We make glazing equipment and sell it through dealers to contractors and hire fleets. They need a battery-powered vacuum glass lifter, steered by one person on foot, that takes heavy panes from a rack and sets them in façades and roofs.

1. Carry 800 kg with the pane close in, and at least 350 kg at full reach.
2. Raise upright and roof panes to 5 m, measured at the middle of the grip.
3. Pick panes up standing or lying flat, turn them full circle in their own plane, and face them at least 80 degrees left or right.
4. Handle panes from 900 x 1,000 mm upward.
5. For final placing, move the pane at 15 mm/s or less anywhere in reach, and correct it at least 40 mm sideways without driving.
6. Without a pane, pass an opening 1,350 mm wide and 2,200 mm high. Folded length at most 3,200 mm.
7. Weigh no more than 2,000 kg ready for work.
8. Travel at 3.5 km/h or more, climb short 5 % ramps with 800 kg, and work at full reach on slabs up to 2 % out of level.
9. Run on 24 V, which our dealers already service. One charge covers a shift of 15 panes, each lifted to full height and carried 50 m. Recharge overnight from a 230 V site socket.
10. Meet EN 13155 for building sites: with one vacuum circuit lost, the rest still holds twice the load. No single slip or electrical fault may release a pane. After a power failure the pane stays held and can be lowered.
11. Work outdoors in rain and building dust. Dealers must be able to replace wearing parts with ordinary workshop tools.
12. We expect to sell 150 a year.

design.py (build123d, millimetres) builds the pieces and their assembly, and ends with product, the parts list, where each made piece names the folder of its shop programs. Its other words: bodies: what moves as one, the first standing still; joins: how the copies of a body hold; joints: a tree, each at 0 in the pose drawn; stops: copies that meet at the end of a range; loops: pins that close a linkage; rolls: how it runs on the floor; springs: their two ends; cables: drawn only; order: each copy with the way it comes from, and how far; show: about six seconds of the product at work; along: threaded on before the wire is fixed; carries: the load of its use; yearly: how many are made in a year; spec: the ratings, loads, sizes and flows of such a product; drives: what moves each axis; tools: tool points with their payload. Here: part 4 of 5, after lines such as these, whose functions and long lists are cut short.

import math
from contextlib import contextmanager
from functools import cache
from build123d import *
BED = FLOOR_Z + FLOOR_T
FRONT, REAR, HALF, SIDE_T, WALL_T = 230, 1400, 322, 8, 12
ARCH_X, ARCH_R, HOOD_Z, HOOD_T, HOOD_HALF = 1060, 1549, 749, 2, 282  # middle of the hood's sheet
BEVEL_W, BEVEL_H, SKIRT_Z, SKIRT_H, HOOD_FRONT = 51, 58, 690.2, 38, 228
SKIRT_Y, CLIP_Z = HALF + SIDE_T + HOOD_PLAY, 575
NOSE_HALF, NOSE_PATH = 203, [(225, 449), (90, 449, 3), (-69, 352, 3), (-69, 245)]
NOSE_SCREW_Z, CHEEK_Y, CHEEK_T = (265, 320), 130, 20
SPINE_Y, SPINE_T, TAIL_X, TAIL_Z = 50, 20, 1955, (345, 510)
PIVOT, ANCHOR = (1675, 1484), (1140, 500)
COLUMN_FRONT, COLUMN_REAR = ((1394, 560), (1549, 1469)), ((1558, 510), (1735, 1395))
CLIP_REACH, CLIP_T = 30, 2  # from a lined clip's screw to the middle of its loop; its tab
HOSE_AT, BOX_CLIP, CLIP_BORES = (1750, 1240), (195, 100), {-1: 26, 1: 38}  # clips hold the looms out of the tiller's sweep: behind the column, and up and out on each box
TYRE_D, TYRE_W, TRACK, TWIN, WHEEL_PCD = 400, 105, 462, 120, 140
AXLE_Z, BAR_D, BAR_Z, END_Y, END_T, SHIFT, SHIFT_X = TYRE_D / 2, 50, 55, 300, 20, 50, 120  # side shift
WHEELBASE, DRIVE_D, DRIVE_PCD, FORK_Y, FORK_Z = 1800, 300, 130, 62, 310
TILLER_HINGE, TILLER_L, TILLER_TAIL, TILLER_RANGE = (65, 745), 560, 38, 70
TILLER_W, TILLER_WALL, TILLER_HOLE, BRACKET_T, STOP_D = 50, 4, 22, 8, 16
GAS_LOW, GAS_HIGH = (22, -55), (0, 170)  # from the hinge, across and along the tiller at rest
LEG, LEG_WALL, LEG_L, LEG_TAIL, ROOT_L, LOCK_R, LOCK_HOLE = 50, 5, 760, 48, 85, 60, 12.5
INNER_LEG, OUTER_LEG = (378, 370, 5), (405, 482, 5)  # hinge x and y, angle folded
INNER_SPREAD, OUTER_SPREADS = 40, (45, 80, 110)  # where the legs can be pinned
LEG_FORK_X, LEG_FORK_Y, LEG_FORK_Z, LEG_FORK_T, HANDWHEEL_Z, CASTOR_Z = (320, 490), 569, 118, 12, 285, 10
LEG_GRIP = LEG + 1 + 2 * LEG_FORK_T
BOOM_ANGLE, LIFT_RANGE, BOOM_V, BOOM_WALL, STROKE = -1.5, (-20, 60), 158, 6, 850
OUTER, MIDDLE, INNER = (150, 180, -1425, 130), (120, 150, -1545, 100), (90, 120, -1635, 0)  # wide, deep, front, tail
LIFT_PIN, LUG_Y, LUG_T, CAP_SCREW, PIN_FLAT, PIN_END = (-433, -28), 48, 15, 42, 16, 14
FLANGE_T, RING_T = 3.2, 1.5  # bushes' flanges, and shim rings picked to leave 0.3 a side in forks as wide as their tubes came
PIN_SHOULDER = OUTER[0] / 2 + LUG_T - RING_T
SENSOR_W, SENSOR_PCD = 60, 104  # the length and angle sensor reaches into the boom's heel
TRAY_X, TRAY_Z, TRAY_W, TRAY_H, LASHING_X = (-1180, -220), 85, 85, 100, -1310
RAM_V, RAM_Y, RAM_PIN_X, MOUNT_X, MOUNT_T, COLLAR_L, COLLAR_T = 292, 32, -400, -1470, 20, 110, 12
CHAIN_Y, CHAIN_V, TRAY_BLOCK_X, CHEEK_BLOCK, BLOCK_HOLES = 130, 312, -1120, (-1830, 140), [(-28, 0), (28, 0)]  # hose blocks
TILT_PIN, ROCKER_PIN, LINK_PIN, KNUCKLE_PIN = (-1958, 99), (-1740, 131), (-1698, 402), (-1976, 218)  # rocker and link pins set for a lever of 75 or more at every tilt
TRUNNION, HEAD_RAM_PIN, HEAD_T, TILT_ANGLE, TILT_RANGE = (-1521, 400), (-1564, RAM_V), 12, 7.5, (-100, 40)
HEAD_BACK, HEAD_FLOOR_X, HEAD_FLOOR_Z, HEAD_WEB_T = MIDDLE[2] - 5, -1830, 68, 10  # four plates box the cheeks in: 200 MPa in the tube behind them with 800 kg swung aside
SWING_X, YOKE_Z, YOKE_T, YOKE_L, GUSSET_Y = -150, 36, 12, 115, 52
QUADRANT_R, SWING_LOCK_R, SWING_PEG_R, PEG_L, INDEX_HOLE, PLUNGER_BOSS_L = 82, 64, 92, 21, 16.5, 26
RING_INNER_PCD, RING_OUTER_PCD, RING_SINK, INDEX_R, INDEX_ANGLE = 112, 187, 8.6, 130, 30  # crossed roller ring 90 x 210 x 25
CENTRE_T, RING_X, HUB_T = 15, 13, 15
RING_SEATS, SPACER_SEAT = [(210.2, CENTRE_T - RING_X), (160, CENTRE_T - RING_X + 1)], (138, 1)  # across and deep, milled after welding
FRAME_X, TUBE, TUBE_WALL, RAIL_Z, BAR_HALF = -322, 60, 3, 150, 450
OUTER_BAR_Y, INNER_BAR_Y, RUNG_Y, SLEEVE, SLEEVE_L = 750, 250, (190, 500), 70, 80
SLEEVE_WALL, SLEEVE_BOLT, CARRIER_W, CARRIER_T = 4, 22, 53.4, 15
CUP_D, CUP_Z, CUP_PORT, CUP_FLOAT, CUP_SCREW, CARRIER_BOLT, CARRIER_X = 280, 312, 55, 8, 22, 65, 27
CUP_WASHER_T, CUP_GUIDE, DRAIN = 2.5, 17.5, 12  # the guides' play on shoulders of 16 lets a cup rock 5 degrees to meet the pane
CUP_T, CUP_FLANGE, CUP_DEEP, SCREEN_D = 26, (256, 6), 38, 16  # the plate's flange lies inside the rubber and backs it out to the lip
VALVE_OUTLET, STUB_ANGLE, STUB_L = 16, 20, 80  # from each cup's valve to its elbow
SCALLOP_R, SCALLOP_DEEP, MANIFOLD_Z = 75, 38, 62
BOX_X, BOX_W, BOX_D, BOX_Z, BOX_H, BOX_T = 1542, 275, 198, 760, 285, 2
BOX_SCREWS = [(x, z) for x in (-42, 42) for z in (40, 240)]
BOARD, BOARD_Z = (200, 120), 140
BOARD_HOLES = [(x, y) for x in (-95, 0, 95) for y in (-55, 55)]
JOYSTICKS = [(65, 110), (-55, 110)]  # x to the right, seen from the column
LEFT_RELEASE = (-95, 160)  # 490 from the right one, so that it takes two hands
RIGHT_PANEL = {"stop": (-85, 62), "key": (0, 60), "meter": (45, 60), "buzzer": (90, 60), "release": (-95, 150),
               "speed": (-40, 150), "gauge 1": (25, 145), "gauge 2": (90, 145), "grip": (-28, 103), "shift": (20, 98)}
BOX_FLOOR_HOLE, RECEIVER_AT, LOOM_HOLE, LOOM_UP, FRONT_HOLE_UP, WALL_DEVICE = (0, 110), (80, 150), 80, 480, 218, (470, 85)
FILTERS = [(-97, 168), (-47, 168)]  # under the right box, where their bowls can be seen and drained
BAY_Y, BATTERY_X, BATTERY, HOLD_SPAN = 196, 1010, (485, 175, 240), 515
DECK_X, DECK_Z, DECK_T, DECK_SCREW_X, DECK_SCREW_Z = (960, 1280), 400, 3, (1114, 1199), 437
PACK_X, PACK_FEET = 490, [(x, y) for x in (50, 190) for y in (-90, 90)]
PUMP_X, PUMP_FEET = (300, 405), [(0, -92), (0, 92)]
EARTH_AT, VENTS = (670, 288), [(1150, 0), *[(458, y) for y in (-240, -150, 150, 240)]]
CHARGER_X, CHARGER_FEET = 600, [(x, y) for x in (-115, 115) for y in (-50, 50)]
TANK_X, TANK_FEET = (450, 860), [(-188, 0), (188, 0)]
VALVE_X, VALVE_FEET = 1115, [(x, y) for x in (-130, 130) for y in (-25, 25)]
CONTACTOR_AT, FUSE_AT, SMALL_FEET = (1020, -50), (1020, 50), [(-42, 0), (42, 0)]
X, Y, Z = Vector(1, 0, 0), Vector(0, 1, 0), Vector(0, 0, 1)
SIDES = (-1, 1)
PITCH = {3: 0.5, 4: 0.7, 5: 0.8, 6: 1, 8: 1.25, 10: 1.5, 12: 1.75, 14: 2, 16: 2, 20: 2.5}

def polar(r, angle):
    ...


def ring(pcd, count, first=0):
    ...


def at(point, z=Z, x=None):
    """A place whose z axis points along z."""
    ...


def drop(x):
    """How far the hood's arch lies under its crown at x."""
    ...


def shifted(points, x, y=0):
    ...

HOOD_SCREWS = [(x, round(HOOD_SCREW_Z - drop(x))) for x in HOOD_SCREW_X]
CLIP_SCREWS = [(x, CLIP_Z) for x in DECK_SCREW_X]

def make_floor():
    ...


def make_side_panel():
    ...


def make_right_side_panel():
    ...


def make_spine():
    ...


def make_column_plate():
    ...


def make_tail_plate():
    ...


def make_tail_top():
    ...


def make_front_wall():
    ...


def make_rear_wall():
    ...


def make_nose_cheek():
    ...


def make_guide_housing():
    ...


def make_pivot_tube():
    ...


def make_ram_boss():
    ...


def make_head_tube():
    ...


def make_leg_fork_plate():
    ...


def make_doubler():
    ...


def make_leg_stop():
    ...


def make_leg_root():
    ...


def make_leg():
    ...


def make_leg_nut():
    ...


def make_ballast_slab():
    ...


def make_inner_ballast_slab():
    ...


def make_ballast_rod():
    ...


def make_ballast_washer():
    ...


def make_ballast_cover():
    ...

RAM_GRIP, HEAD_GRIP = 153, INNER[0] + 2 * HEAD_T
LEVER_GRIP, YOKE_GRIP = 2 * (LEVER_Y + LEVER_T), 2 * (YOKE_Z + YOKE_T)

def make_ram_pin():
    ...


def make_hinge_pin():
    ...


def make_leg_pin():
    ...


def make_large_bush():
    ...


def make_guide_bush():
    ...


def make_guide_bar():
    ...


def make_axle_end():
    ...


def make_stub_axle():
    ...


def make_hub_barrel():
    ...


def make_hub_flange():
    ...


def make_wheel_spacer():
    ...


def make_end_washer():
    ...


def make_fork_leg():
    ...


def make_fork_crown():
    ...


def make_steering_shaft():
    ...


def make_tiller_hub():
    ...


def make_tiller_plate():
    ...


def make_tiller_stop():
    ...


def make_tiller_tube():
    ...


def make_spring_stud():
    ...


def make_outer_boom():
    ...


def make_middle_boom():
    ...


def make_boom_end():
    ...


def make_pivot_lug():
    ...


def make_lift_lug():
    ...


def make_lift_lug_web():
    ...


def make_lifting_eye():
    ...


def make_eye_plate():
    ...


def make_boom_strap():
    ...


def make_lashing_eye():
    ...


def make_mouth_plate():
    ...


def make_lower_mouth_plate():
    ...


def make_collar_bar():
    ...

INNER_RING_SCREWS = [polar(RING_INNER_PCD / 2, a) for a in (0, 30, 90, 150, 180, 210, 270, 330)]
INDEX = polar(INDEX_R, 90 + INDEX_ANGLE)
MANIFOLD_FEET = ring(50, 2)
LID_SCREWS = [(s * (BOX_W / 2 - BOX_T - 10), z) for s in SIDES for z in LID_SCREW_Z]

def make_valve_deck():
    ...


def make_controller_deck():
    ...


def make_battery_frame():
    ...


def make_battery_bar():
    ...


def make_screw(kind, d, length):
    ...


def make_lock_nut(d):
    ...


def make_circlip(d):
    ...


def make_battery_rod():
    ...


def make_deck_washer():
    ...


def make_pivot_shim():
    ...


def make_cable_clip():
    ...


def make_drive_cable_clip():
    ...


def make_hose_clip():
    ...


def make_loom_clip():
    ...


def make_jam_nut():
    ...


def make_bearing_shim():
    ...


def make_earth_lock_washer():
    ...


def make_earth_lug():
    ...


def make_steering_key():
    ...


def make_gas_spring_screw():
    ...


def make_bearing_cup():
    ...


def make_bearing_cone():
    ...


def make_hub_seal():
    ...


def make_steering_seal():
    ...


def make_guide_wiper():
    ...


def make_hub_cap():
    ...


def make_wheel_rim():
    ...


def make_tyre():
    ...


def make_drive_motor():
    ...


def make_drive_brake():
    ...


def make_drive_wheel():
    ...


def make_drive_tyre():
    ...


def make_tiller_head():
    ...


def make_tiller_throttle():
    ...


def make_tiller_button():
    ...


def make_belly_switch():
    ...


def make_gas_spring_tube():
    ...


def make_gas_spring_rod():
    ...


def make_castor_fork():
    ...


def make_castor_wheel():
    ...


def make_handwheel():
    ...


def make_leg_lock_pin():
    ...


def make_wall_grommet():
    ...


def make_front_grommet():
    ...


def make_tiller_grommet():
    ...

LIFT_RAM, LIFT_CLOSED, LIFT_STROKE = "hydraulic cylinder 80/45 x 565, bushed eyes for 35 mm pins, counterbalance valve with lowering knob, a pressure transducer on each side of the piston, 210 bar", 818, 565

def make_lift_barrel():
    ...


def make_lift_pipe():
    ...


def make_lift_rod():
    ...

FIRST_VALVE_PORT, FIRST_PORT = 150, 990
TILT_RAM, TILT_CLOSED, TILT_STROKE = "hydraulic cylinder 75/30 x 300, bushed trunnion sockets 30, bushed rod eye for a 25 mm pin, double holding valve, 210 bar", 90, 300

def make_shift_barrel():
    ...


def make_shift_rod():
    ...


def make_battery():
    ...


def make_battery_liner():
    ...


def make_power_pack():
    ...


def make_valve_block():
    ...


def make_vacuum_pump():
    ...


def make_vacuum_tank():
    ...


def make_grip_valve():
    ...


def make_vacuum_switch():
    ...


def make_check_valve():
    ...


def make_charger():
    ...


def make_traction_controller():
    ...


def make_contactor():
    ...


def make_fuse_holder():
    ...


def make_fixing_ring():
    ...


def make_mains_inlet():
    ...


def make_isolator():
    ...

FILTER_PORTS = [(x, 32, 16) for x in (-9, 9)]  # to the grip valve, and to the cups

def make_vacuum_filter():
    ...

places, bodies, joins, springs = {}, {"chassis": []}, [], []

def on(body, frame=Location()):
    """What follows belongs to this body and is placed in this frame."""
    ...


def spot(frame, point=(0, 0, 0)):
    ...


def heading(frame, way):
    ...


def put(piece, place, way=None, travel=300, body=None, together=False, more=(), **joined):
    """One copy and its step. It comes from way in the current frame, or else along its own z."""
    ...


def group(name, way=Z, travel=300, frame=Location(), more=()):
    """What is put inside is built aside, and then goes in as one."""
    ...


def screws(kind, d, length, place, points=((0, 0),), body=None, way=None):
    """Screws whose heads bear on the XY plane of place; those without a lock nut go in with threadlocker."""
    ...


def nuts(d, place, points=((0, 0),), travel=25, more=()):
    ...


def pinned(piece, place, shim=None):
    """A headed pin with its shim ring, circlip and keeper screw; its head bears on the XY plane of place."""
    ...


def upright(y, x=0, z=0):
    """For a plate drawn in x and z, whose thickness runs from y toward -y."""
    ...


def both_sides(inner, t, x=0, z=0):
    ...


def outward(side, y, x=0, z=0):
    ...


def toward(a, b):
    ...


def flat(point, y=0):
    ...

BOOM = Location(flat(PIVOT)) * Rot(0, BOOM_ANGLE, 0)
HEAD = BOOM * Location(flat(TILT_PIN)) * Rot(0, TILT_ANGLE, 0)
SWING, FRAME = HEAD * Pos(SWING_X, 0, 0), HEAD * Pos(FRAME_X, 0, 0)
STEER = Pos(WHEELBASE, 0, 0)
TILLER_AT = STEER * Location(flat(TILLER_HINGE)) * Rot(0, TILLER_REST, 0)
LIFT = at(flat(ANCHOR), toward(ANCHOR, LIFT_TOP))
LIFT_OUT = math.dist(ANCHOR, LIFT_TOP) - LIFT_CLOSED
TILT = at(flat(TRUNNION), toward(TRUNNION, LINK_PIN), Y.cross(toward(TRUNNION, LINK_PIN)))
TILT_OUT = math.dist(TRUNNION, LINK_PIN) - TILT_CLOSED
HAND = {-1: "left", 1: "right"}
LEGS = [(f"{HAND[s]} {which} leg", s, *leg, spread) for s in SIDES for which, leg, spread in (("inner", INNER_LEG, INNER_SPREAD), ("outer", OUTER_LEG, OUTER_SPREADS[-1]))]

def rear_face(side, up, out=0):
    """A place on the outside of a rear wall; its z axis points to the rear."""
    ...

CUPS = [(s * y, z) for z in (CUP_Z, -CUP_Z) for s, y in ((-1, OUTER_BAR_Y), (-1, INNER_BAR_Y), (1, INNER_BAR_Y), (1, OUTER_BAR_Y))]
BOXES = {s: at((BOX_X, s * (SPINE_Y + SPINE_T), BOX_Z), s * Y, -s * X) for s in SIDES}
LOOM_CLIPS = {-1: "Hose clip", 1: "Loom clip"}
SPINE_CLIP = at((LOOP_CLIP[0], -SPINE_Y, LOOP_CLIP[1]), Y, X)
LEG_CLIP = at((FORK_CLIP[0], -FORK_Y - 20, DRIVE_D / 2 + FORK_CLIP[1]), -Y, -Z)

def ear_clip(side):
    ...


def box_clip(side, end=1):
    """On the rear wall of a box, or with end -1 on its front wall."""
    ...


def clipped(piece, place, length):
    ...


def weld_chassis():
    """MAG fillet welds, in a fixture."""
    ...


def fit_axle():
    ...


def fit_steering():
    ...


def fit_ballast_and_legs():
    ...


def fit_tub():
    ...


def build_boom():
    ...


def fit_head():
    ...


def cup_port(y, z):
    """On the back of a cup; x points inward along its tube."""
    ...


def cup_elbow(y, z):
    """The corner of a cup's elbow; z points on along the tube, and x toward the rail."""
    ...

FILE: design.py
def build_frame():
    on("frame", FRAME)
    x, slack = -TUBE / 2, (SLEEVE - TUBE) / 2 - SLEEVE_WALL
    rails = [put("Rail", at((x, 0, s * RAIL_Z), Y, X)) for s in SIDES]
    rungs = [put("Rung", Pos(x, s * y, 0), -X, weld=rails) for y in RUNG_Y for s in SIDES]
    for a, rail in zip(SIDES, rails):
        for s in SIDES:
            put("Cup arm", at((x, s * INNER_BAR_Y, 0), a * Z, X), weld=rail)
            put("Crossbar sleeve", Pos(x + slack, s * OUTER_BAR_Y, a * RAIL_Z), s * Y, weld=rail)
    put("Centre plate", at((0, 0, 0), X), weld=rails + rungs[:2])
    for s in SIDES:
        put("Crossbar", Pos(x, s * OUTER_BAR_Y, 0), travel=700)
        bolts = [(0, a * RAIL_Z + b * SLEEVE_BOLT) for a in SIDES for b in SIDES]
        for _, z in bolts:
            put("Crush tube", at((TUBE_WALL - TUBE, s * OUTER_BAR_Y, z), X), travel=70)
        screws("Screw", 8, 75, at((-TUBE - SLEEVE_WALL, s * OUTER_BAR_Y, 0), -X), bolts)
        nuts(8, at((0, s * OUTER_BAR_Y, 0), X), bolts)
    for k, (y, z) in enumerate(CUPS):
        cup, up, side = f"cup {k + 1}", math.copysign(1, z), math.copysign(1, y)
        put("Cup carrier", at((CARRIER_X - CARRIER_T / 2 - TUBE, y, z), X, Z), up * Z, 250)
        for s in SIDES:
            screws("Button screw", 8, 16, at((CARRIER_X - TUBE, y + s * TUBE / 2, z), s * Y, X), [(0, a * CARRIER_BOLT) for a in SIDES])
        bar = f"Crossbar-{1 + (y > 0)}" if abs(y) == OUTER_BAR_Y else f"Cup arm-{1 + (y > 0) + 2 * (z > 0)}"
        put("Tube plug", at((x, y, up * BAR_HALF), up * Z, X), travel=40, press=bar)
        back = -TUBE - CUP_FLOAT
        for s in SIDES:
            seats = [(u, y, z + s * CUP_SCREW) for u in (CARRIER_X - CARRIER_T / 2 - TUBE, back + CUP_WASHER_T)]
            spring = put("Cup spring", at(seats[0], -X), travel=60)
            springs.append({"copy": spring, "from": ["frame", spot(FRAME, seats[0])], "to": [cup, spot(FRAME, seats[1])]})
        place = at((back, y, z), -X, -side * Z)
        with group(cup, -X, 100, FRAME):
            plate = put("Cup plate", place, body=cup)
            rubber = put("Cup pad", place, body=cup, overmould=plate)  # vulcanised onto the primed plate
            put("Cup screen", place * Pos(0, CUP_PORT, CUP_T), travel=20, body=cup, press=rubber)
            valve = put("Cup valve", cup_port(y, z), travel=30, body=cup)
            stub = put("Cup tube", cup_port(y, z) * at((10, 0, VALVE_OUTLET), X), travel=20, body=cup, press=valve)
            put("Tube elbow", cup_elbow(y, z), travel=20, body=cup, press=stub)
            for s in SIDES:
                put("Cup washer", at((back, y, z + s * CUP_SCREW), X), travel=20, body=cup, together=s > 0)
        for s in SIDES:
            put("Cup screw", at((back + CUP_WASHER_T, y, z + s * CUP_SCREW), X), travel=100, body=cup, together=s > 0)
    put("Slewing outer ring", at((RING_X, 0, 0), X))
    put("Slewing inner ring", at((RING_X, 0, 0), X), together=True, body="yoke")
    screws("Screw", 8, 30, at((RING_X + 25 - RING_SINK, 0, 0), X), ring(RING_OUTER_PCD, 12))
    on("yoke", SWING)
    rear = at((-YOKE_L, 0, 0), X)
    put("Inner ring spacer", rear * Pos(0, 0, SPACER_SEAT[1] - HUB_T - 5))
    with group("yoke", X, 100, SWING):
        hub = put("Hub plate", rear * at((0, 0, 0), -Z, X), X)
        put("Plunger boss", rear * Pos(*INDEX, -HUB_T - PLUNGER_BOSS_L), -X, weld=hub)
        for a, z in zip(SIDES, (-YOKE_Z - YOKE_T, YOKE_Z)):
            plate = put("Yoke plate", Pos(0, 0, z), X, weld=hub)
            put("Swing peg", at((-SWING_PEG_R, 0, a * YOKE_GRIP / 2), -a * Z), a * Z, 40, weld=plate)
            for s in SIDES:
                put("Yoke gusset", at((-YOKE_L, s * GUSSET_Y + a * BRACKET_T / 2, a * YOKE_GRIP / 2), -a * Y, X), X, weld=[hub, plate])
    on("frame", FRAME)
    screws("Screw", 8, 35, at((RING_X + RING_SINK, 0, 0), -X), INNER_RING_SCREWS, body="yoke", way=[-X * 80])
    for s in SIDES:
        put("Manifold", at((0, 0, s * MANIFOLD_Z), -X))
        screws("Screw", 5, 30, at((-22, 0, s * MANIFOLD_Z), -X), MANIFOLD_FEET)
    on("yoke", SWING)
    put("Union stator", rear, travel=260)
    put("Union rotor", rear, together=True, body="frame")
    screws("Screw", 5, 16, rear * Pos(0, 0, 6), ring(66, 2))
    put("Plunger body", rear * Pos(*INDEX), travel=80)
    put("Plunger knob", rear * Pos(*INDEX), together=True, body="plunger")


def fit_boxes():
    for s, frame in BOXES.items():
        on("chassis", frame)
        level = at((0, 0, 0), Y, -X)  # z up, y outward
        with group(f"{HAND[s]} box", s * Y, 300):
            shell = put("Box shell", Location())
            rim = put("Lid frame", Pos(0, 0, BOX_D - 8), weld=shell)
            floor = put("Box floor" if s < 0 else "Filter floor", level * Pos(0, 0, -BOX_T), -Y, weld=[shell, rim])
            put("Joystick panel" if s < 0 else "Switch panel", level * Pos(0, 0, BOX_H), weld=[shell, rim])
            for p in shifted(BOARD_HOLES, 0, BOARD_Z):
                put("Standoff", Pos(*p), -Z, 30, press=shell)
        screws("Screw", 8, 16, Pos(0, 0, BOX_T), BOX_SCREWS)
        put("Box grommet", level * at((*BOX_FLOOR_HOLE, -BOX_T), -Z), travel=20, snap=floor)
        put("Driver board" if s < 0 else "Load limiter", Pos(0, BOARD_Z, 10))
        screws("Button screw", 3, 6, Pos(0, BOARD_Z, 11.6), BOARD_HOLES)
        if s < 0:
            put("Radio receiver", level * Pos(*RECEIVER_AT, 0), [Y * 60, Z * 150])
            put("Fixing ring", level * at((*RECEIVER_AT, -BOX_T), -Z), travel=40)
        for p in FILTERS if s > 0 else ():
            put("Vacuum filter", level * at((*p, -BOX_T), -Z, X), [-Y * 30, Z * 120])
            put("Fixing ring", level * Pos(*p, 0), [Y * 40, Z * 150])
        on("chassis")
        clipped(LOOM_CLIPS[s], box_clip(s), 12)
        screws("Button screw", 6, 10, box_clip(s, -1))  # shuts the hole that is the other box's clip's
        for end in SIDES:
            nuts(6, box_clip(s, end) * at((0, 0, -BOX_T), -Z), travel=15)
        on("chassis", frame)
        devices = ("Stop button", "Key switch", "Charge meter", "Buzzer", "Release button", "Speed knob", "Vacuum gauge", "Vacuum gauge", "Push button", "Shift switch")
        for piece, where in zip(devices, RIGHT_PANEL.values()) if s > 0 else [("Joystick", p) for p in JOYSTICKS] + [("Release button", LEFT_RELEASE)]:
            put(piece, level * Pos(*where, BOX_H + BOX_T), travel=90)
            put("Fixing ring", level * at((*where, BOX_H), -Z), [-Y * 80, Z * 200])
        put("Lid gasket", Pos(0, 0, BOX_D - 2), travel=30, glue=rim)
        put("Box lid", Pos(0, 0, BOX_D), travel=60)
        screws("Button screw", 5, 10, Pos(0, 0, BOX_D + BOX_T), LID_SCREWS)


def fit_covers():
    on("chassis")
    for s, panel in zip(SIDES, ("Side panel-1", "Right side panel-1")):
        for k, (x, z) in enumerate(HOOD_SCREWS):
            put("Hood washer", outward(s, HALF + SIDE_T, x, z), travel=20, together=k > 0, glue=panel)
    with group("hood", [Z * 150, -X * 420, Z * 200]):
        top = put("Hood top", Location())
        skirts, bevels = [], []
        for s, place in both_sides(SKIRT_Y, HOOD_T):
            bevels.append(put(f"{HAND[s].capitalize()} hood bevel", at((ARCH_X, s * (HOOD_HALF + 0.8), HOOD_Z), (0, s * BEVEL_H, BEVEL_W), X), weld=top))
            skirts.append(put("Hood skirt", place, s * Y, weld=bevels[-1]))
            put("Hood back", at((REAR + HOOD_T * (s < 0), 0, HOOD_Z), s * X, s * Y), X, weld=[top, skirts[-1]])
        put("Hood front", at((HOOD_FRONT - 0.6 - HOOD_T, 0, HOOD_Z - drop(HOOD_FRONT)), X), -X, weld=[top, *skirts])
    for s in SIDES:
        screws("Button screw", 6, 12, outward(s, SKIRT_Y + HOOD_T), [(x, -s * z) for x, z in HOOD_SCREWS])
    with group("nose", Z):
        cover = put("Nose cover", Location())
        for s, place in both_sides(NOSE_HALF, HOOD_T):
            put("Nose side", place, s * Y, weld=cover)
    screws("Button screw", 6, 12, at((NOSE_PATH[-1][0] - 1, 0, 0), -X), [(s * (CHEEK_Y + CHEEK_T / 2), -z) for s in SIDES for z in NOSE_SCREW_Z])


weld_chassis()
fit_axle()
fit_steering()
fit_ballast_and_legs()
fit_tub()
for hand in SIDES:
    put("Pivot shim", outward(hand, SPINE_Y + SPINE_T + FLANGE_T, *PIVOT), travel=20)
with group("boom", Z, 400):
    build_boom()
on("boom", BOOM)
put("Boom pin", upright(0), travel=250)
for hand in SIDES:
    put("Cap shim", outward(hand, PIN_SHOULDER), travel=30)
    put("Pin cap", outward(hand, OUTER[0] / 2 + LUG_T), travel=40)
    screws("Button screw", 8, 20, outward(hand, OUTER[0] / 2 + LUG_T + 10), ring(2 * CAP_SCREW, 2))
    put("Grease nipple", outward(hand, OUTER[0] / 2 + LUG_T + PIN_END), travel=15)
pinned("Ram pin", upright(-RAM_GRIP / 2, *LIFT_PIN))
fit_head()
with group("frame", -X, 300, HEAD):
    build_frame()
on("yoke", SWING)
pinned("Kingpin", Pos(0, 0, YOKE_GRIP / 2))
put("Swing lock pin", Pos(-SWING_LOCK_R, 0, YOKE_GRIP / 2), travel=120, body="swing lock")
fit_boxes()
fit_covers()


def copies(piece, shape):
    return [place * shape for place in places[piece]]


# ---------------------------------------------------------------- joints
def joint(name, kind, parent, child, frame, point, axis, span=None, **words):
    return {"name": name, "type": kind, "on": parent, "moves": child, "at": spot(frame, point), "axis": heading(frame, axis), **({"range": list(span)} if span else {}), **words}


def loop(a, b, frame, point):
    return {"between": [a, b], "at": spot(frame, point), "axis": [0, 1, 0]}


GROUND = Location()
GAS_IN = 232 - math.dist(GAS_LOW, GAS_HIGH)
joints = [
    joint("side shift", "slide", "chassis", "axle", GROUND, (0, 0, AXLE_Z + BAR_Z), Y, (-SHIFT, SHIFT)),
    *[joint(f"{HAND[s]} wheels", "hinge", "axle", f"{HAND[s]} wheels", GROUND, (0, s * TRACK, AXLE_Z), Y) for s in SIDES],
    joint("steering", "hinge", "chassis", "fork", STEER, (0, 0, sum(TAIL_Z) / 2), Z, (-90, 90), holds_by="hand"),
    joint("travel", "hinge", "fork", "rear wheel", STEER, (0, 0, DRIVE_D / 2), Y),
    joint("tiller", "hinge", "fork", "tiller", TILLER_AT, (0, 0, 0), Y, (0, TILLER_RANGE), holds_by=["Gas spring tube-1", "Gas spring rod-1"]),  # pushed up against its stop
    joint("gas spring eye", "hinge", "tiller", "gas tube", TILLER_AT, flat(GAS_HIGH, 54.5), Y),
    joint("gas spring", "slide", "gas tube", "gas rod", TILLER_AT, flat(GAS_HIGH, 54.5) - toward(GAS_LOW, GAS_HIGH) * 130, toward(GAS_LOW, GAS_HIGH), (-GAS_IN, 60 - GAS_IN)),
    joint("lift", "hinge", "chassis", "boom", BOOM, (0, 0, 0), Y, [a - BOOM_ANGLE for a in LIFT_RANGE]),
    joint("lift anchor", "hinge", "chassis", "lift barrel", LIFT, (0, 0, 0), Y),
    joint("lift ram", "slide", "lift barrel", "lift rod", LIFT, (0, 0, 730), Z, (-LIFT_OUT, LIFT_STROKE - LIFT_OUT)),
    joint("telescope 1", "slide", "boom", "middle boom", BOOM, (OUTER[2], 0, BOOM_V), -X, (0, STROKE)),
    joint("telescope 2", "slide", "middle boom", "inner boom", BOOM, (MIDDLE[2], 0, BOOM_V), -X, (0, STROKE)),
    joint("second ram", "slide", "middle boom", "second rod", BOOM, (MOUNT_X, RAM_Y, RAM_V), -X, (0, STROKE)),
    joint("tilt", "hinge", "inner boom", "knuckle", HEAD, (0, 0, 0), Y, TILT_RANGE),
    joint("rocker", "hinge", "inner boom", "rocker", BOOM, flat(ROCKER_PIN), Y),
    joint("link", "hinge", "rocker", "link", BOOM, flat(LINK_PIN), Y),
    joint("trunnion", "hinge", "inner boom", "tilt barrel", BOOM, flat(TRUNNION), Y),
    joint("tilt ram", "slide", "tilt barrel", "tilt rod", BOOM * TILT, (0, 0, 0), Z, (-TILT_OUT, TILT_STROKE - TILT_OUT)),
    joint("swing", "hinge", "knuckle", "yoke", SWING, (0, 0, 0), Z, (-90, 90), after={"swing lock": 110}, holds_by=["Swing lock pin-1", "Swing quadrant-1"]),
    joint("swing lock", "slide", "yoke", "swing lock", SWING, (-SWING_LOCK_R, 0, 0), Z, (0, 120), loose=True),
    joint("rotation", "hinge", "yoke", "frame", FRAME, (26, 0, 0), X, after={"plunger": 12}, holds_by=["Plunger knob-1", "Centre plate-1"]),
    joint("plunger", "slide", "yoke", "plunger", SWING, (-YOKE_L, *INDEX), X, (0, 12), holds_by="hand"),  # its own spring pushes it back in
    *[joint(f"cup {k + 1}", "slide", "frame", f"cup {k + 1}", FRAME, (CARRIER_X - TUBE, y, z), X, (0, CUP_FLOAT)) for k, (y, z) in enumerate(CUPS)],
]
stops = [
    {"joint": "steering", "at": 90, "between": ["Screw M10x16-1", "Spine-2"]},
    {"joint": "steering", "at": -90, "between": ["Screw M10x16-1", "Spine-1"]},
    *[{"joint": "tiller", "at": a, "between": ["Tiller tube-1", "Tiller stop-1"]} for a in (0, TILLER_RANGE)],
    *[{"joint": "swing", "at": a, "between": ["Swing peg-1", "Swing quadrant-1"]} for a in (-90, 90)],
]
for number, (name, hand, hinge_x, hinge_y, angle, spread) in enumerate(LEGS, 1):
    along, middle, outer = Vector(*polar(1, hand * angle)), Vector(hinge_x, hand * hinge_y, LEG_FORK_Z + LEG_GRIP / 2), "outer" in name
    first = {} if outer else {f"{HAND[hand]} outer leg lock": 100, f"{HAND[hand]} outer leg": OUTER_SPREADS[1] - OUTER_LEG[2]}
    swing, root, bar = spread - angle, f"Leg root-{number}", number + (hand > 0)
    # The screw's range ends on a level floor; over a hollow it runs 95 further, until its jam nut meets the leg
    fall, rise = [gap * 360 / PITCH[20] for gap in (-CASTOR_Z, middle.Z - LEG / 2 - CASTOR_Z - 70)]
    joints += [
        joint(name, "hinge", "chassis", name, GROUND, middle, hand * Z, (0, swing), after={**first, name + " lock": 100},
              holds_by=[f"Leg lock pin-{number}", f"Leg fork plate-{3 + hand}"]),
        joint(name + " lock", "slide", name, name + " lock", GROUND, middle + along * LOCK_R, Z, (0, 100), loose=True),
        joint(name + " screw", "screw", name, name + " screw", GROUND, middle + along * LEG_L, Z, (fall, rise), pitch=PITCH[20]),
    ]
    stops += [{"joint": name, "at": 0, "between": [root, f"Leg stop-{bar}"]},
              {"joint": name, "at": swing, "between": [root, f"Leg stop-{bar if outer else bar + 2}"]}]


# ---------------------------------------------------------------- cables and hoses
def line(d, *runs, finish="black rubber"):
    """A cable through runs (body, frame, points); a point is (x, y, z), with its direction if that isn't toward its neighbours."""
    points = [(body, Vector(spot(frame, p[:3])), p[3:] and heading(frame, p[3])) for body, frame, *run in runs for p in run]
    ways = [way or heading(GROUND, points[min(k + 1, len(points) - 1)][1] - points[max(k - 1, 0)][1]) for k, (_, _, way) in enumerate(points)]
    return {"d": d, "finish": finish, "through": [[body, list(p), way] for (body, p, _), way in zip(points, ways)]}


def fixed(*points):
    return "chassis", GROUND, *points


def wall_hole(side, y, z, way=X):
    """A place in the hole of a rear wall."""
    return 1378 + z / 5, side * BAY_Y + y, 584 + z, way


def behind_wall(side, deep, off, way):
    """A terminal of the device in a rear wall."""
    return *spot(rear_face(side, *WALL_DEVICE), (0, off, -deep)), way


def box_hole(side, x, y, way=Z):
    return BOX_X + x, side * (SPINE_Y + SPINE_T + BOX_FLOOR_HOLE[1]) + y, BOX_Z, way


def valve_port(k):
    return VALVE_X + 48 * (k - 2), -BAY_Y, DECK_Z + DECK_T + 112, Z


def board_terminal(x, row):
    return BOX_X + x, -SPINE_Y - SPINE_T - 18, BOX_Z + BOARD_Z + row * 58, -row * Z


def under_panel(device, way):
    x, y = RIGHT_PANEL[device]
    return BOX_X + x, SPINE_Y + SPINE_T + y, BOX_Z + BOX_H + BOX_T - (47 if device == "stop" else 40), way


def limiter_plug(x, row, way):
    return BOX_X + x, SPINE_Y + SPINE_T + 28, BOX_Z + BOARD_Z + row * (BOARD[1] / 2 - 12), way


def in_clip(place, d, way, off=(0, 0)):
    """A place in the loop of a lined clip; off is in x and y."""
    return *(Vector(spot(place, (CLIP_REACH, 0, d / 2 + CLIP_T))) + Vector(*off)), way


def up_column(side, off=(0, 0)):
    """Through a box's clip and the column's. The looms lie close behind the column, ahead of the tiller at full lock, and do not bow back"""
    return in_clip(box_clip(side), CLIP_BORES[side], Z, off), in_clip(ear_clip(side), CLIP_BORES[side], toward(*COLUMN_REAR), off)


def filter_port(circuit, which, way):
    (x, y), (aside, inward, down) = FILTERS[circuit], FILTER_PORTS[which]
    return BOX_X + x + aside, SPINE_Y + SPINE_T + y - inward, BOX_Z - BOX_T - down, way


def to_right_tray(off, y, v):
    """Behind the column, round the pivot and along the right tray to its hose block."""
    return [fixed(*up_column(1, off), (1756 + off[0], 104 + off[1], 1370, Z)),
            ("boom", BOOM, (40 + off[0], 122 + off[1], 85 + off[0], Z - X), (-130, y + 12, v + 14, -X), (-400, y, v, -X), (TRAY_BLOCK_X + 22, y, v, -X))]


def coil(x0, x1, y, v, turns=9, r=25):
    """A spiral tube along the boom, which draws out with the inner boom."""
    quarters = [(x0 + (x1 - x0) * k / (4 * turns), *polar(r, 90 * k + 180), *polar(1, 90 * k + 270)) for k in range(4 * turns + 1)]
    points = [(x, y + a, v + b, Vector((x1 - x0) / (2 * math.pi * r * turns), c, d)) for x, a, b, c, d in quarters]
    return [("middle boom", BOOM, *points[:2 * turns]), ("inner boom", BOOM, *points[2 * turns:])]


CHAIN_LOW, CHAIN_TURN, COLLAR_BLOCK_X, RED, TUBING = TRAY_Z + 20, -620, MOUNT_X + MOUNT_T + 20, "#b02018 rubber", "#e4e6e8 plastic"
TERMINAL_X, TERMINAL_Z, PORT_Z = BATTERY_X - 205, BED + BATTERY[2] + 10, BED + 106
BOARD_TOP = SPINE_Y + SPINE_T + 26
DECK_TOP, FUSE_Y, CONTACTOR_Y = DECK_Z + DECK_T, BAY_Y + FUSE_AT[1], BAY_Y + CONTACTOR_AT[1]
# Supply: two 12 V 150 Ah batteries in series give 24 V
#   mains, 230 V, 3 x 1 mm2: inlet to charger, whose earth terminal has its own lead and screw on the floor
#   main fuse 250 A, then the isolator: every rail below lies behind it
#   power rail, 50 mm2, behind the contactor: power pack (130 A, 190 at relief) and traction controller (1.2 kW, 150 A peak)
#   board rail, fuse 20 A, 2.5 mm2, behind the contactor: driver board, and from it joysticks, shift switch, receiver and tiller buttons
#   control rail, fuse 5 A, 1.5 mm2, through the key switch: load limiter, meter and receiver, and through the stop chain contactor coil and throttle
#   two vacuum rails, a fuse of 7.5 A each, 1.5 mm2, through neither, so that the glass stays held: one pump and one grip valve each
#   alarm rail, fuse 2 A: buzzer, which has a cell of its own
# Drive motor, its Hall sensors and its spring brake: traction controller, by the drive cable; the throttle comes by the tiller cable
# Ten valve coils (1.2 A), the inlet regulator's amplifier (1.2 A) and the pack's start solenoid (2 A): driver board, a fuse each, by the valve loom
# Speed knob: sets the inlet regulator from 0.2 to 8 l/min; at its slowest the pane rises at 4 mm/s and slides out at 2
# Stopping: a released coil lets its damped spool shut in 0.4 s, so a pane at 250 mm/s slows at 0.63 m/s2; the amplifier has a standing supply,
#   and the board keeps the pump running for 1 s more
# Vacuum pumps (3 A): each switched by its reservoir's vacuum switch. Grip coils (0.35 A): each by its own pole of the grip button
# Release coils (0.35 A): no transistor; the right button switches each coil's plus and the left one its minus, by a pole for each circuit,
#   and the key switch breaks both. No single short or welded contact vents a cup
# Gauges: each reads its circuit on the cups' side of the grip valve, at the filter, and has contacts at -72 kPa
# The board's relays, each held in by the terminal of its name; a broken lead drops its relay, and drawing in always works
#   K1, LOAD_OK, cuts raising and both telescopes' outward coils. The load limiter opens it at 105 % of the chart's load for the boom's length
#     at any angle (840, 630 and 420 kg), and holds the boom in on a slope over 1.5 degrees. It weighs by the lift cylinder's two transducers
#     and the length and angle sensor in the boom's heel, so no side force on a wheel misleads it
#   K2, VACUUM_OK, cuts those and both ways of tilt. It is fed through both grip valves' position switches in series (vented: nothing is held),
#     or through both gauges' NO contacts in series (held well). With grip set, any vacuum poorer than -72 kPa, down to none, drops it,
#     and that circuit's grip switch and NC gauge contact sound the buzzer. Lowering still works, to set the pane down
#   K3, STABLE_OK, cuts those and lowering. The limiter opens it when it reckons under 200 kg on the rear wheel (450 kg right out, where 600 tip it)
# Travel: with the boom out the limiter holds the traction controller to 0.25 m/s, which stops in 0.1 m on a wet slab, and inhibits it over 1.5 degrees
# Key switch: off, tiller, boxes or radio; it feeds the motion contacts of that one station only
# Stop chain: key switch, stop button and the receiver's two stop relays in series, which the key bridges except at radio. The handset's stop button
#   or a lost signal opens them. The contactor drops: the board is dead, the brake falls in and the holding valves shut
# Each control line is one sheath with its cores and their returns to the minus bar, and each oil line a pair of hoses or a bundle in a sleeve
# The receiver's handset is sold with it
cables = [
    # power
    line(12, fixed((TERMINAL_X, 58 - BAY_Y, TERMINAL_Z, Z), (TERMINAL_X, 0, 440, Y), (TERMINAL_X, BAY_Y - 58, TERMINAL_Z, -Z))),
    line(12, fixed((TERMINAL_X, BAY_Y + 58, TERMINAL_Z, Z), (870, FUSE_Y, 428, X), (FUSE_AT[0] - 32, FUSE_Y, 428, X)), finish=RED),
    line(12, fixed((1004, FUSE_Y, DECK_TOP + 42, Z), (1004, FUSE_Y, 490, Z), (1050, 300, 580),
                   *[(x + a * 10, HALF - 7, z + 20, X) for x, z in CLIP_SCREWS for a in SIDES], behind_wall(1, 63, -13, X)), finish=RED),
    line(12, fixed(behind_wall(1, 63, 13, -X), (1130, 262, 570), (1030, 190, 575), (1004, CONTACTOR_Y, DECK_TOP + 90, -Z)), finish=RED),
    line(6, fixed((1004, CONTACTOR_Y, DECK_TOP + 90, Z), (985, BAY_Y, 520, Y), (998, FUSE_Y - 14, DECK_TOP + 42, -Z)), finish=RED),
    line(6, fixed((1036, CONTACTOR_Y, DECK_TOP + 90, Z), (1030, BAY_Y, 515, Y), (1024, FUSE_Y - 14, DECK_TOP + 42, -Z)), finish=RED),
    line(12, fixed((1036, CONTACTOR_Y, DECK_TOP + 90, Z), (1082, CONTACTOR_Y, 538, X), (1128, CONTACTOR_Y, 490, -Z), (1128, CONTACTOR_Y, DECK_TOP + 58, -Z)), finish=RED),
    line(12, fixed((1036, CONTACTOR_Y, DECK_TOP + 90, Z), (1000, 110, 580), (880, 0, 560), (720, -150, 470), (PACK_X + 150, -BAY_Y, BED + 205, -Z)), finish=RED),
    line(12, fixed((TERMINAL_X, -BAY_Y - 58, TERMINAL_Z, Z), (755, -230, 415), (705, -BAY_Y, 360, -Z), (705, -BAY_Y, BED + 165, -Z))),
    line(12, fixed((TERMINAL_X, -BAY_Y - 58, TERMINAL_Z, Z), (860, -170, 520), (940, 0, 610), (1080, 150, 600), (1160, 181, DECK_TOP + 58, -Z))),
    line(10, fixed((CHARGER_X + 70, BAY_Y, BED + 75, Z), (700, 215, 380), (830, 228, 445), (FUSE_AT[0] - 32, FUSE_Y - 14, 432, X))),
    line(6, fixed((1160, 215, DECK_TOP + 58, Z), (1105, 235, 510, -X), (FUSE_AT[0] + 26, FUSE_Y + 10, DECK_TOP + 42, -Z))),
    line(8, fixed(behind_wall(-1, 45, 0, -X), (1100, -285, 600), (900, -200, 610), (720, 20, 570), (CHARGER_X + 40, 170, 330), (CHARGER_X + 35, BAY_Y, BED + 75, -Z))),
    line(4, fixed((CHARGER_X + 70, BAY_Y + 46, BED + 75, Z), (EARTH_AT[0] + 25, 262, BED + 100), (EARTH_AT[0] + 48, 284, BED + 35, -Z),
                  (EARTH_AT[0] + 20, EARTH_AT[1], BED + 3.2, -X)), finish="#6aa028 plastic"),
    line(18, fixed((1225, 181, DECK_TOP + 58, Z), (1255, 125, 590), (1310, 25, 622), in_clip(SPINE_CLIP, 18, -Z),  # a loop hangs between the spines: slack for both locks
                   (1355, -30, 250, -Z), (1420, -15, 160, X), (1500, -5, 205, X + Z * 0.8), (1578, -12, 252, X - Y * 0.3 + Z * 0.2)),
         ("fork", STEER, (-160, -58, 260, X - Y * 0.9), (-90, -93, 260, X)), ("fork", GROUND, in_clip(STEER * LEG_CLIP, 18, X)), ("fork", STEER, (30, -115, DRIVE_D / 2 + 45, -Z))),
    # control
    line(12, fixed((1040, FUSE_Y, DECK_TOP + 42, Z), (1130, 235, 590), wall_hole(1, -8, 18), box_hole(1, -14, 0), under_panel("stop", Z))),
    *[line(4, fixed(under_panel(a, -Z), under_panel(b, Z))) for a, b in (("stop", "key"), ("key", "meter"), ("meter", "buzzer"), ("release", "key"), ("speed", "shift"), ("shift", "key"),
                                                                          ("gauge 1", "gauge 2"), ("gauge 2", "buzzer"))],
    line(4, fixed(under_panel("grip", -Z), under_panel("key", Z))),
    line(6, fixed((CONTACTOR_AT[0], CONTACTOR_Y + 25, 455, Y), (1060, 205, 520), (1200, 212, 598), wall_hole(1, 10, 20), box_hole(1, -24, 14), under_panel("key", Z))),
    line(12, fixed(under_panel("key", -Z), box_hole(1, 14, -12, -Z), (1615, 110, 660), (1650, 0, 640, -Y), (1615, -110, 660), box_hole(-1, 22, 10),
                   (BOX_X + 62, -156, 838), (BOX_X + 93, -BOARD_TOP, BOX_Z + BOARD_Z - 30, Y))),
    line(7, fixed(under_panel("release", -Z), box_hole(1, 24, 6, -Z), (1632, 120, 670), (1668, 0, 650, -Y), (1632, -120, 670), box_hole(-1, 26, -4),
                  (BOX_X - LEFT_RELEASE[0], -SPINE_Y - SPINE_T - LEFT_RELEASE[1], BOX_Z + BOX_H + BOX_T - 40, Z))),
    line(8, fixed((1245, 210, DECK_TOP + 58, Z), (1290, 200, 545), wall_hole(1, 0, -24), (1560, 120, 560), (1680, 40, 680)),
         ("tiller", TILLER_AT, (-85, 0, 80, X + Z * 0.3), (-TILLER_W / 2, 0, 90, X + Z * 0.3), (2, 0, 135, Z), (0, 0, TILLER_L - 60, Z))),
    *[line(6, fixed((BOX_X - x, -170, BOX_Z + BOX_H - 45, Y), (BOX_X - x, -120, 1002, Y), board_terminal(-x, 1))) for x, _ in JOYSTICKS],
    line(6, fixed((BOX_X - RECEIVER_AT[0], -225, BOX_Z + 90, Z), (BOX_X - 35, -200, 965), (BOX_X - 20, -125, 1005), board_terminal(-20, 1))),
    *[line(6, fixed(board_terminal(x, -1)[:3] + (-Z,), box_hole(-1, -8, 22, -Z))) for x in (-81, -56, 45)],  # the valve loom's branches
    line(10, fixed(board_terminal(-20, -1)[:3] + (-Z,), box_hole(-1, -8, 22, -Z), wall_hole(-1, 6, -18, -X), (1290, -240, 530), (VALVE_X + 116, -265, DECK_TOP + 90, -X))),
    line(6, fixed((VALVE_X - 116, -265, DECK_TOP + 90, -X), (820, -290, 450), (PACK_X + 165, -BAY_Y - 15, BED + 205, -Z))),
    line(5, fixed((BOX_X - RECEIVER_AT[0] + 14, -225, BOX_Z + 90, Z), (BOX_X - 25, -215, 890, X), box_hole(-1, 8, -22, -Z), (1600, -130, 705), (1640, 0, 700, Y), (1600, 150, 700),
                  box_hole(1, 12, 22), under_panel("key", Z))),  # the radio's stop relays
    # load limiter: supply, board, traction controller, transducers, length and angle sensor with its wire
    line(4, fixed(under_panel("key", -Z), limiter_plug(20, 1, -Z))),
    line(6, fixed(limiter_plug(0, -1, -Z), box_hole(1, 0, -24, -Z), (1585, 125, 690), (1632, 0, 668, -Y), (1580, -130, 690), box_hole(-1, -22, 16),
                  (BOX_X - 36, -140, 940, Z), (BOX_X - 41, -112, 992, Y), board_terminal(-41, 1))),
    line(5, fixed(limiter_plug(-30, -1, -Z), box_hole(1, -2, 24, -Z), wall_hole(1, 8, 28, -X), (1290, 225, 570), (1225, 235, DECK_TOP + 58, -Z))),
    line(6, fixed(limiter_plug(-60, -1, -Z), box_hole(1, -12, 22, -Z), wall_hole(1, -20, 20, -X), (1325, 130, 640), (1290, 50, 665)),
         ("lift barrel", LIFT, (128, 26, 270, Z), (118, 20, 360), (100, 16, 385, -X), (80, 16, 345, -Z))),
    line(6, fixed(limiter_plug(40, -1, -Z), box_hole(1, 24, -8, -Z), (1635, 140, 715, X), (1690, 120, 790, Z), *up_column(1, (-9, 11)), (1738, 116, 1370, Z)),
         ("boom", BOOM, (95, 108, 90, Z + X * 0.6), (OUTER[3] + 6, 98, BOOM_V - 8), (OUTER[3] + 10, SENSOR_PCD / 2 + 9, BOOM_V, -Y))),
    line(1, ("boom", BOOM, (OUTER[3] + BOOM_WALL - 90, 0, BOOM_V, -X)), ("inner boom", BOOM, (INNER[2] - HEAD_WEB_T, 0, BOOM_V, -X)), finish="steel"),
    line(10, fixed(under_panel("grip", -Z), box_hole(1, -20, -16, -Z), wall_hole(1, -24, 6, -X), (1100, 125, 622), (985, 20, 560), (TANK_X[1] + 110, 0, PORT_Z + 85, -Z))),
    line(8, fixed((1012, FUSE_Y + 14, DECK_TOP + 42, Z), (965, 225, 530), (915, 60, 490), (TANK_X[1] + 6, 0, PORT_Z + 60, -Z))),
    *[line(6, fixed((x + 102, 0, PORT_Z + 85, Z), (x + 51, 0, PORT_Z + 130, -X), (x, 0, PORT_Z + 60, -Z))) for x in TANK_X],
    line(8, fixed((TANK_X[1] + 110, 8, PORT_Z + 85, Z), (860, 25, 400, -X), (640, 25, 380, -X), (TANK_X[0] + 110, 8, PORT_Z + 85, -Z))),
    *[line(6, fixed((TANK_X[0] + 110, 0, PORT_Z + 85, Z), (520, 70, 375), (x + 30, 150, 300), (x, 165, BED + 80, -Z))) for x in PUMP_X],
    # oil: pressure and return, then a twin hose for each cylinder
    *[line(16, fixed((PACK_X + 15, y, BED + 172, Z), (PACK_X + 150, y, 440, X), (VALVE_X - 120, y, 440, X))) for y in (-BAY_Y - 24, -BAY_Y + 24)],
    line(14, fixed(valve_port(3), (1185, -130, 600), (1215, -40, 612)), ("lift barrel", LIFT, (70, 8, 215, Z))),
    line(14, fixed(valve_port(2), (1040, -150, 600), (860, -50, 500), (560, -20, 420), (FRONT, 0, BED + FRONT_HOLE_UP, -X), (SHIFT_X, 0, AXLE_Z + 25, -Z))),
    line(26, fixed(valve_port(4), (1296, -BAY_Y - 4, 598, X), wall_hole(-1, -8, 12), (1490, -200, 628), (1610, -175, 650), (1700, -118, 780, Z),
                   *up_column(-1), (1756, -102, 1370, Z)),
         ("boom", BOOM, (45, -125, 85, Z - X), (-116, -125, 128, -X), (-240, -120, 122, -X), (-335, -112, 195, Z - X * 0.4), (-440, -95, 270, -X), (RAM_PIN_X - 170, -84, 268, -X))),
    line(14, ("boom", BOOM, (RAM_PIN_X - 280, -84, 274, -X), (-857, -76, 316), (-990, -74, 348, -X), (-1233, -56, 326, -X), (RAM_PIN_X - FIRST_PORT + 11, -RAM_Y, RAM_V + 51, -X))),
    line(14, ("boom", BOOM, (RAM_PIN_X - 280, -92, 260, -X), (-949, -96, 206, -X), (-1082, -94, 233), (-1250, -94, 300), (RAM_PIN_X - FIRST_PORT + 7, -RAM_Y - 9, RAM_V + 51, Y - X))),
    line(10, ("boom", BOOM, (RAM_PIN_X - FIRST_VALVE_PORT - 11, -RAM_Y, RAM_V + 59, -X), (-630, -40, 376), (-710, -55, 388, -X), (-745, -66, 355, -Z), (-712, -76, 322, X), (-660, -82, 321, X), (-625, -86, RAM_V - 6, -Z))),
    line(26, fixed(valve_port(0), (1000, -110, 622), (990, 0, 640, Y), (1060, 140, 640), (1220, 182, 598), wall_hole(1, -12, -6), (1580, 160, 610), (1700, 108, 780, Z)),
         *to_right_tray((3, -4), 98, TRAY_Z + 16)),

    line(34, ("boom", BOOM, (TRAY_BLOCK_X + 22, CHAIN_Y, CHAIN_LOW, X), (CHAIN_TURN - 450, CHAIN_Y, CHAIN_LOW, X)),  # a drag chain with the hoses in it
         ("boom", BOOM, (CHAIN_TURN, CHAIN_Y, CHAIN_LOW, X), (CHAIN_TURN + (CHAIN_V - CHAIN_LOW) / 2, CHAIN_Y, (CHAIN_LOW + CHAIN_V) / 2, Z), (CHAIN_TURN, CHAIN_Y, CHAIN_V, -X)),
         ("middle boom", BOOM, (COLLAR_BLOCK_X + 20, CHAIN_Y, CHAIN_V, -X))),
    line(12, ("middle boom", BOOM, (COLLAR_BLOCK_X, CHAIN_Y - 10, CHAIN_V + 35, Z), (-1385, 100, 382), (-1340, RAM_Y + 12, RAM_V + 36, -Y))),
    line(14, ("middle boom", BOOM, (COLLAR_BLOCK_X, CHAIN_Y - 22, CHAIN_V, -Y), (-1385, 88, CHAIN_V, X), (-1020, 96, 305, X), (-965, 96, 252, -Z), (-1020, 96, 200, -X)),
         ("inner boom", BOOM, (-1460, 96, 225, -X), (-1545, 112, 320, Z), (-1520, 105, 435)), ("tilt barrel", BOOM * TILT, (64, 13, -62, -Y))),
    line(10, ("tilt barrel", BOOM * TILT, (64, 0, -342, Z), (62, 0, -270), (49, 0, -190, Z), (62, 0, -75, Z))),
]
# vacuum: pump, check valve and reservoir; grip valve, and behind it filter with gauge, rotary union, manifold and every other cup, twice over
for circuit, hand in enumerate(SIDES):
    tank, pump, lane = TANK_X[circuit], PUMP_X[circuit], 140 + 62 * circuit
    trap_x, trap_y = BOX_X + FILTERS[circuit][0], SPINE_Y + SPINE_T + FILTERS[circuit][1]
    cables += [
        line(8, fixed((pump, 240, BED + 115, Z), (pump + 5, 140, 385), (tank - 115, 45, 385), (tank - 110, 0, PORT_Z + 45, -Z)), finish=TUBING),
        line(8, fixed((tank + 150, 0, PORT_Z + 30, X), (tank + 178, 15, 290, Z), (tank + 150, 36, 530), (1110, 160, 570), (1240, 208 + 10 * circuit, 576), wall_hole(1, 12 + 10 * circuit, -6),
                      (trap_x - 9, 150, 680, Z), filter_port(circuit, 0, Y)), finish=TUBING),
        line(6, fixed((trap_x, trap_y, BOX_Z + 16, Z), under_panel(f"gauge {circuit + 1}", Z)), finish=TUBING),
        line(8, fixed(filter_port(circuit, 1, -Y), (trap_x + 70, 112 + 12 * circuit, 738, X), (1650, 126 + 10 * circuit, 732, X), (1702 + 9 * circuit, 130, 790, Z)),
             *to_right_tray((9 * circuit - 1, 13 - 2 * circuit), 90 + 12 * circuit, TRAY_Z + 36), finish=TUBING),
        line(8, ("middle boom", BOOM, (COLLAR_BLOCK_X, CHAIN_Y + 10 * hand, CHAIN_V - 35, -Z), (-1485, 122, (lane + 270) / 2)), *coil(-1540, -1700, 115, lane),
             ("inner boom", BOOM, (CHEEK_BLOCK[0] + 22, 88, CHEEK_BLOCK[1] - 8 + 20 * hand, -X)), finish=TUBING),
        line(8, ("inner boom", BOOM, (CHEEK_BLOCK[0], 75 + 9 * circuit, CHEEK_BLOCK[1] + 35, Z), (-1740, 75 + 9 * circuit, 230), (-1665, 75 + 9 * circuit, 320, Z), (-1728, 75 + 9 * circuit, 368, -X),
                 (-1817, 75 + 9 * circuit, 335), (-1880, 75 + 9 * circuit, 272), (-1899, 78 + 9 * circuit, 205, -Z)),
             ("yoke", SWING, (-85, 150, 60 + 10 * circuit, -X - Z), (-101, 80, 6 * hand, -Y), (-101, 21, 6 * hand, -Y))),
        line(8, ("frame", FRAME, (-11, 0, hand * 20, hand * Z), (-11, 0, hand * (MANIFOLD_Z - 14), hand * Z)), finish=TUBING),
    ]
for number, (cup_y, cup_z) in enumerate(CUPS):
    hand, up, far = math.copysign(1, cup_y), math.copysign(1, cup_z), abs(cup_y) == OUTER_BAR_Y
    feed, elbow = SIDES[(number + number // 4) % 2] * MANIFOLD_Z, cup_elbow(cup_y, cup_z)
    port = spot(elbow, (70, 0, 0))[1]
    along = [(-65, hand * 260, up * RAIL_Z, hand * Y), (-65, port - hand * 70, up * RAIL_Z, hand * Y), (-65, port - hand * 12, up * 190)] if far else []
    cables.append(line(8, ("frame", FRAME, (-11, hand * 45, feed + 6 * up, hand * Y), (-65, hand * 145, (feed + up * 110) / 2), *along) if far else
                       ("frame", FRAME, (-11, hand * 45, feed + 6 * up, hand * Y), (-60, hand * 125, (feed + up * 110) / 2), (-66, port, up * 185)),
                       (f"cup {number + 1}", FRAME * elbow, (24, 0, 0, -X)), finish=TUBING))

if __name__ == "__main__":
    assembly = Compound(children=[
        *copies("Floor", make_floor()),  # Floor
        *copies("Battery frame", make_battery_frame()),  # Battery frame
        *copies("Spine", make_spine()),  # Spine
        *copies("Column plate", make_column_plate()),  # Column plate
        *copies("Head tube", make_head_tube()),  # Head tube
        *copies("Tail plate", make_tail_plate()),  # Tail plate
        *copies("Tail top", make_tail_top()),  # Tail top
        *copies("Pivot tube", make_pivot_tube()),  # Pivot tube
        *copies("Ram boss", make_ram_boss()),  # Ram boss
        *copies("Front wall", make_front_wall()),  # Front wall
        *copies("Rear wall", make_rear_wall()),  # Rear wall
        *copies("Side panel", make_side_panel()),  # Side panel
        *copies("Nose cheek", make_nose_cheek()),  # Nose cheek
        *copies("Guide housing", make_guide_housing()),  # Guide housing
        *copies("Doubler", make_doubler()),  # Doubler
        *copies("Leg fork plate", make_leg_fork_plate()),  # Leg fork plate
        *copies("Leg stop", make_leg_stop()),  # Leg stop
        *copies("Right side panel", make_right_side_panel()),  # Right side panel
        *copies("Front grommet", make_front_grommet()),  # Front grommet
        *copies("Wall grommet", make_wall_grommet()),  # Wall grommet
        *copies("Large bush", make_large_bush()),  # Large bush
        *copies("Guide bush", make_guide_bush()),  # Guide bush
        *copies("Guide wiper", make_guide_wiper()),  # Guide wiper
        *copies("Drive cable clip", make_drive_cable_clip()),  # Drive cable clip
        *copies("Hose clip", make_hose_clip()),  # Hose clip
        *copies("Loom clip", make_loom_clip()),  # Loom clip
        *copies("Button screw M6x30", make_screw("Button screw", 6, 30)),  # Button screw M6x30
        *copies("Button screw M6x16", make_screw("Button screw", 6, 16)),  # Button screw M6x16
        *copies("Shift barrel", make_shift_barrel()),  # Shift barrel
        *copies("Shift rod", make_shift_rod()),  # Shift rod
        *copies("Screw M8x30", make_screw("Screw", 8, 30)),  # Screw M8x30
        *copies("Guide bar", make_guide_bar()),  # Guide bar
        *copies("Axle end", make_axle_end()),  # Axle end
        *copies("Stub axle", make_stub_axle()),  # Stub axle
        *copies("Bolt M20x50", make_screw("Bolt", 20, 50)),  # Bolt M20x50
        *copies("Lock nut M16", make_lock_nut(16)),  # Lock nut M16
        *copies("Hub barrel", make_hub_barrel()),  # Hub barrel
        *copies("Hub flange", make_hub_flange()),  # Hub flange
        *copies("Bearing cup", make_bearing_cup()),  # Bearing cup
        *copies("Bearing cone", make_bearing_cone()),  # Bearing cone
        *copies("Hub seal", make_hub_seal()),  # Hub seal
        *copies("Bearing shim", make_bearing_shim()),  # Bearing shim
        *copies("End washer", make_end_washer()),  # End washer
        *copies("Screw M16x35", make_screw("Screw", 16, 35)),  # Screw M16x35
        *copies("Hub cap", make_hub_cap()),  # Hub cap
        *copies("Wheel rim", make_wheel_rim()),  # Wheel rim
        *copies("Tyre", make_tyre()),  # Tyre
        *copies("Wheel spacer", make_wheel_spacer()),  # Wheel spacer
        *copies("Bolt M14x140", make_screw("Bolt", 14, 140)),  # Bolt M14x140
        *copies("Steering seal", make_steering_seal()),  # Steering seal
        *copies("Fork crown", make_fork_crown()),  # Fork crown
        *copies("Fork leg", make_fork_leg()),  # Fork leg
        *copies("Steering shaft", make_steering_shaft()),  # Steering shaft
        *copies("Screw M10x16", make_screw("Screw", 10, 16)),  # Screw M10x16
        *copies("Drive motor", make_drive_motor()),  # Drive motor
        *copies("Drive brake", make_drive_brake()),  # Drive brake
        *copies("Drive wheel", make_drive_wheel()),  # Drive wheel
        *copies("Drive tyre", make_drive_tyre()),  # Drive tyre
        *copies("Screw M8x35", make_screw("Screw", 8, 35)),  # Screw M8x35
        *copies("Steering key", make_steering_key()),  # Steering key
        *copies("Tiller hub", make_tiller_hub()),  # Tiller hub
        *copies("Tiller plate", make_tiller_plate()),  # Tiller plate
        *copies("Tiller stop", make_tiller_stop()),  # Tiller stop
        *copies("Spring stud", make_spring_stud()),  # Spring stud
        *copies("Tiller tube", make_tiller_tube()),  # Tiller tube
        *copies("Tiller grommet", make_tiller_grommet()),  # Tiller grommet
        *copies("Tiller head", make_tiller_head()),  # Tiller head
        *copies("Tiller throttle", make_tiller_throttle()),  # Tiller throttle
        *copies("Tiller button", make_tiller_button()),  # Tiller button
        *copies("Belly switch", make_belly_switch()),  # Belly switch
        *copies("Button screw M8x16", make_screw("Button screw", 8, 16)),  # Button screw M8x16
        *copies("Hinge pin", make_hinge_pin()),  # Hinge pin
        *copies("Circlip 20", make_circlip(20)),  # Circlip 20
        *copies("Flat screw M5x12", make_screw("Flat screw", 5, 12)),  # Flat screw M5x12
        *copies("Gas spring tube", make_gas_spring_tube()),  # Gas spring tube
        *copies("Gas spring rod", make_gas_spring_rod()),  # Gas spring rod
        *copies("Gas spring screw", make_gas_spring_screw()),  # Gas spring screw
        *copies("Ballast rod", make_ballast_rod()),  # Ballast rod
        *copies("Bolt M16x45", make_screw("Bolt", 16, 45)),  # Bolt M16x45
        *copies("Inner ballast slab", make_inner_ballast_slab()),  # Inner ballast slab
        *copies("Ballast slab", make_ballast_slab()),  # Ballast slab
        *copies("Ballast washer", make_ballast_washer()),  # Ballast washer
        *copies("Lock nut M20", make_lock_nut(20)),  # Lock nut M20
        *copies("Ballast cover", make_ballast_cover()),  # Ballast cover
        *copies("Leg", make_leg()),  # Leg
        *copies("Leg root", make_leg_root()),  # Leg root
        *copies("Leg nut", make_leg_nut()),  # Leg nut
        *copies("Castor fork", make_castor_fork()),  # Castor fork
        *copies("Castor wheel", make_castor_wheel()),  # Castor wheel
        *copies("Jam nut", make_jam_nut()),  # Jam nut
        *copies("Handwheel", make_handwheel()),  # Handwheel
        *copies("Leg pin", make_leg_pin()),  # Leg pin
        *copies("Circlip 25", make_circlip(25)),  # Circlip 25
        *copies("Leg lock pin", make_leg_lock_pin()),  # Leg lock pin
        *copies("Vacuum tank", make_vacuum_tank()),  # Vacuum tank
        *copies("Check valve", make_check_valve()),  # Check valve
        *copies("Screw M6x16", make_screw("Screw", 6, 16)),  # Screw M6x16
        *copies("Vacuum filter", make_vacuum_filter()),  # Vacuum filter
        *copies("Vacuum switch", make_vacuum_switch()),  # Vacuum switch
        *copies("Grip valve", make_grip_valve()),  # Grip valve
        *copies("Lift barrel", make_lift_barrel()),  # Lift barrel
        *copies("Lift pipe", make_lift_pipe()),  # Lift pipe
        *copies("Lift rod", make_lift_rod()),  # Lift rod
        *copies("Ram pin", make_ram_pin()),  # Ram pin
        *copies("Circlip 35", make_circlip(35)),  # Circlip 35
        *copies("Power pack", make_power_pack()),  # Power pack
        *copies("Vacuum pump", make_vacuum_pump()),  # Vacuum pump
        *copies("Charger", make_charger()),  # Charger
        *copies("Earth lock washer", make_earth_lock_washer()),  # Earth lock washer
        *copies("Earth lug", make_earth_lug()),  # Earth lug
        *copies("Screw M6x12", make_screw("Screw", 6, 12)),  # Screw M6x12
        *copies("Mains inlet", make_mains_inlet()),  # Mains inlet
        *copies("Fixing ring", make_fixing_ring()),  # Fixing ring
        *copies("Isolator", make_isolator()),  # Isolator
        *copies("Battery liner", make_battery_liner()),  # Battery liner
        *copies("Battery", make_battery()),  # Battery
        *copies("Battery rod", make_battery_rod()),  # Battery rod
        *copies("Battery bar", make_battery_bar()),  # Battery bar
        *copies("Lock nut M8", make_lock_nut(8)),  # Lock nut M8
        *copies("Valve deck", make_valve_deck()),  # Valve deck
        *copies("Valve block", make_valve_block()),  # Valve block
        *copies("Screw M6x20", make_screw("Screw", 6, 20)),  # Screw M6x20
        *copies("Lock nut M6", make_lock_nut(6)),  # Lock nut M6
        *copies("Deck washer", make_deck_washer()),  # Deck washer
        *copies("Bolt M8x20", make_screw("Bolt", 8, 20)),  # Bolt M8x20
        *copies("Button screw M8x25", make_screw("Button screw", 8, 25)),  # Button screw M8x25
        *copies("Controller deck", make_controller_deck()),  # Controller deck
        *copies("Traction controller", make_traction_controller()),  # Traction controller
        *copies("Contactor", make_contactor()),  # Contactor
        *copies("Fuse holder", make_fuse_holder()),  # Fuse holder
        *copies("Button screw M8x22", make_screw("Button screw", 8, 22)),  # Button screw M8x22
        *copies("Cable clip", make_cable_clip()),  # Cable clip
        *copies("Pivot shim", make_pivot_shim()),  # Pivot shim
        *copies("Outer boom", make_outer_boom()),  # Outer boom
        *copies("Boom end", make_boom_end()),  # Boom end
        *copies("Pivot lug", make_pivot_lug()),  # Pivot lug
        *copies("Lift lug", make_lift_lug()),  # Lift lug
        *copies("Lift lug web", make_lift_lug_web()),  # Lift lug web
        *copies("Eye plate", make_eye_plate()),  # Eye plate
        *copies("Lifting eye", make_lifting_eye()),  # Lifting eye
        *copies("Boom strap", make_boom_strap()),  # Boom strap
        *copies("Mouth plate", make_mouth_plate()),  # Mouth plate
        *copies("Lower mouth plate", make_lower_mouth_plate()),  # Lower mouth plate
        *copies("Lashing eye", make_lashing_eye()),  # Lashing eye
        *copies("Middle boom", make_middle_boom()),  # Middle boom
        *copies("Collar bar", make_collar_bar()),  # Collar bar
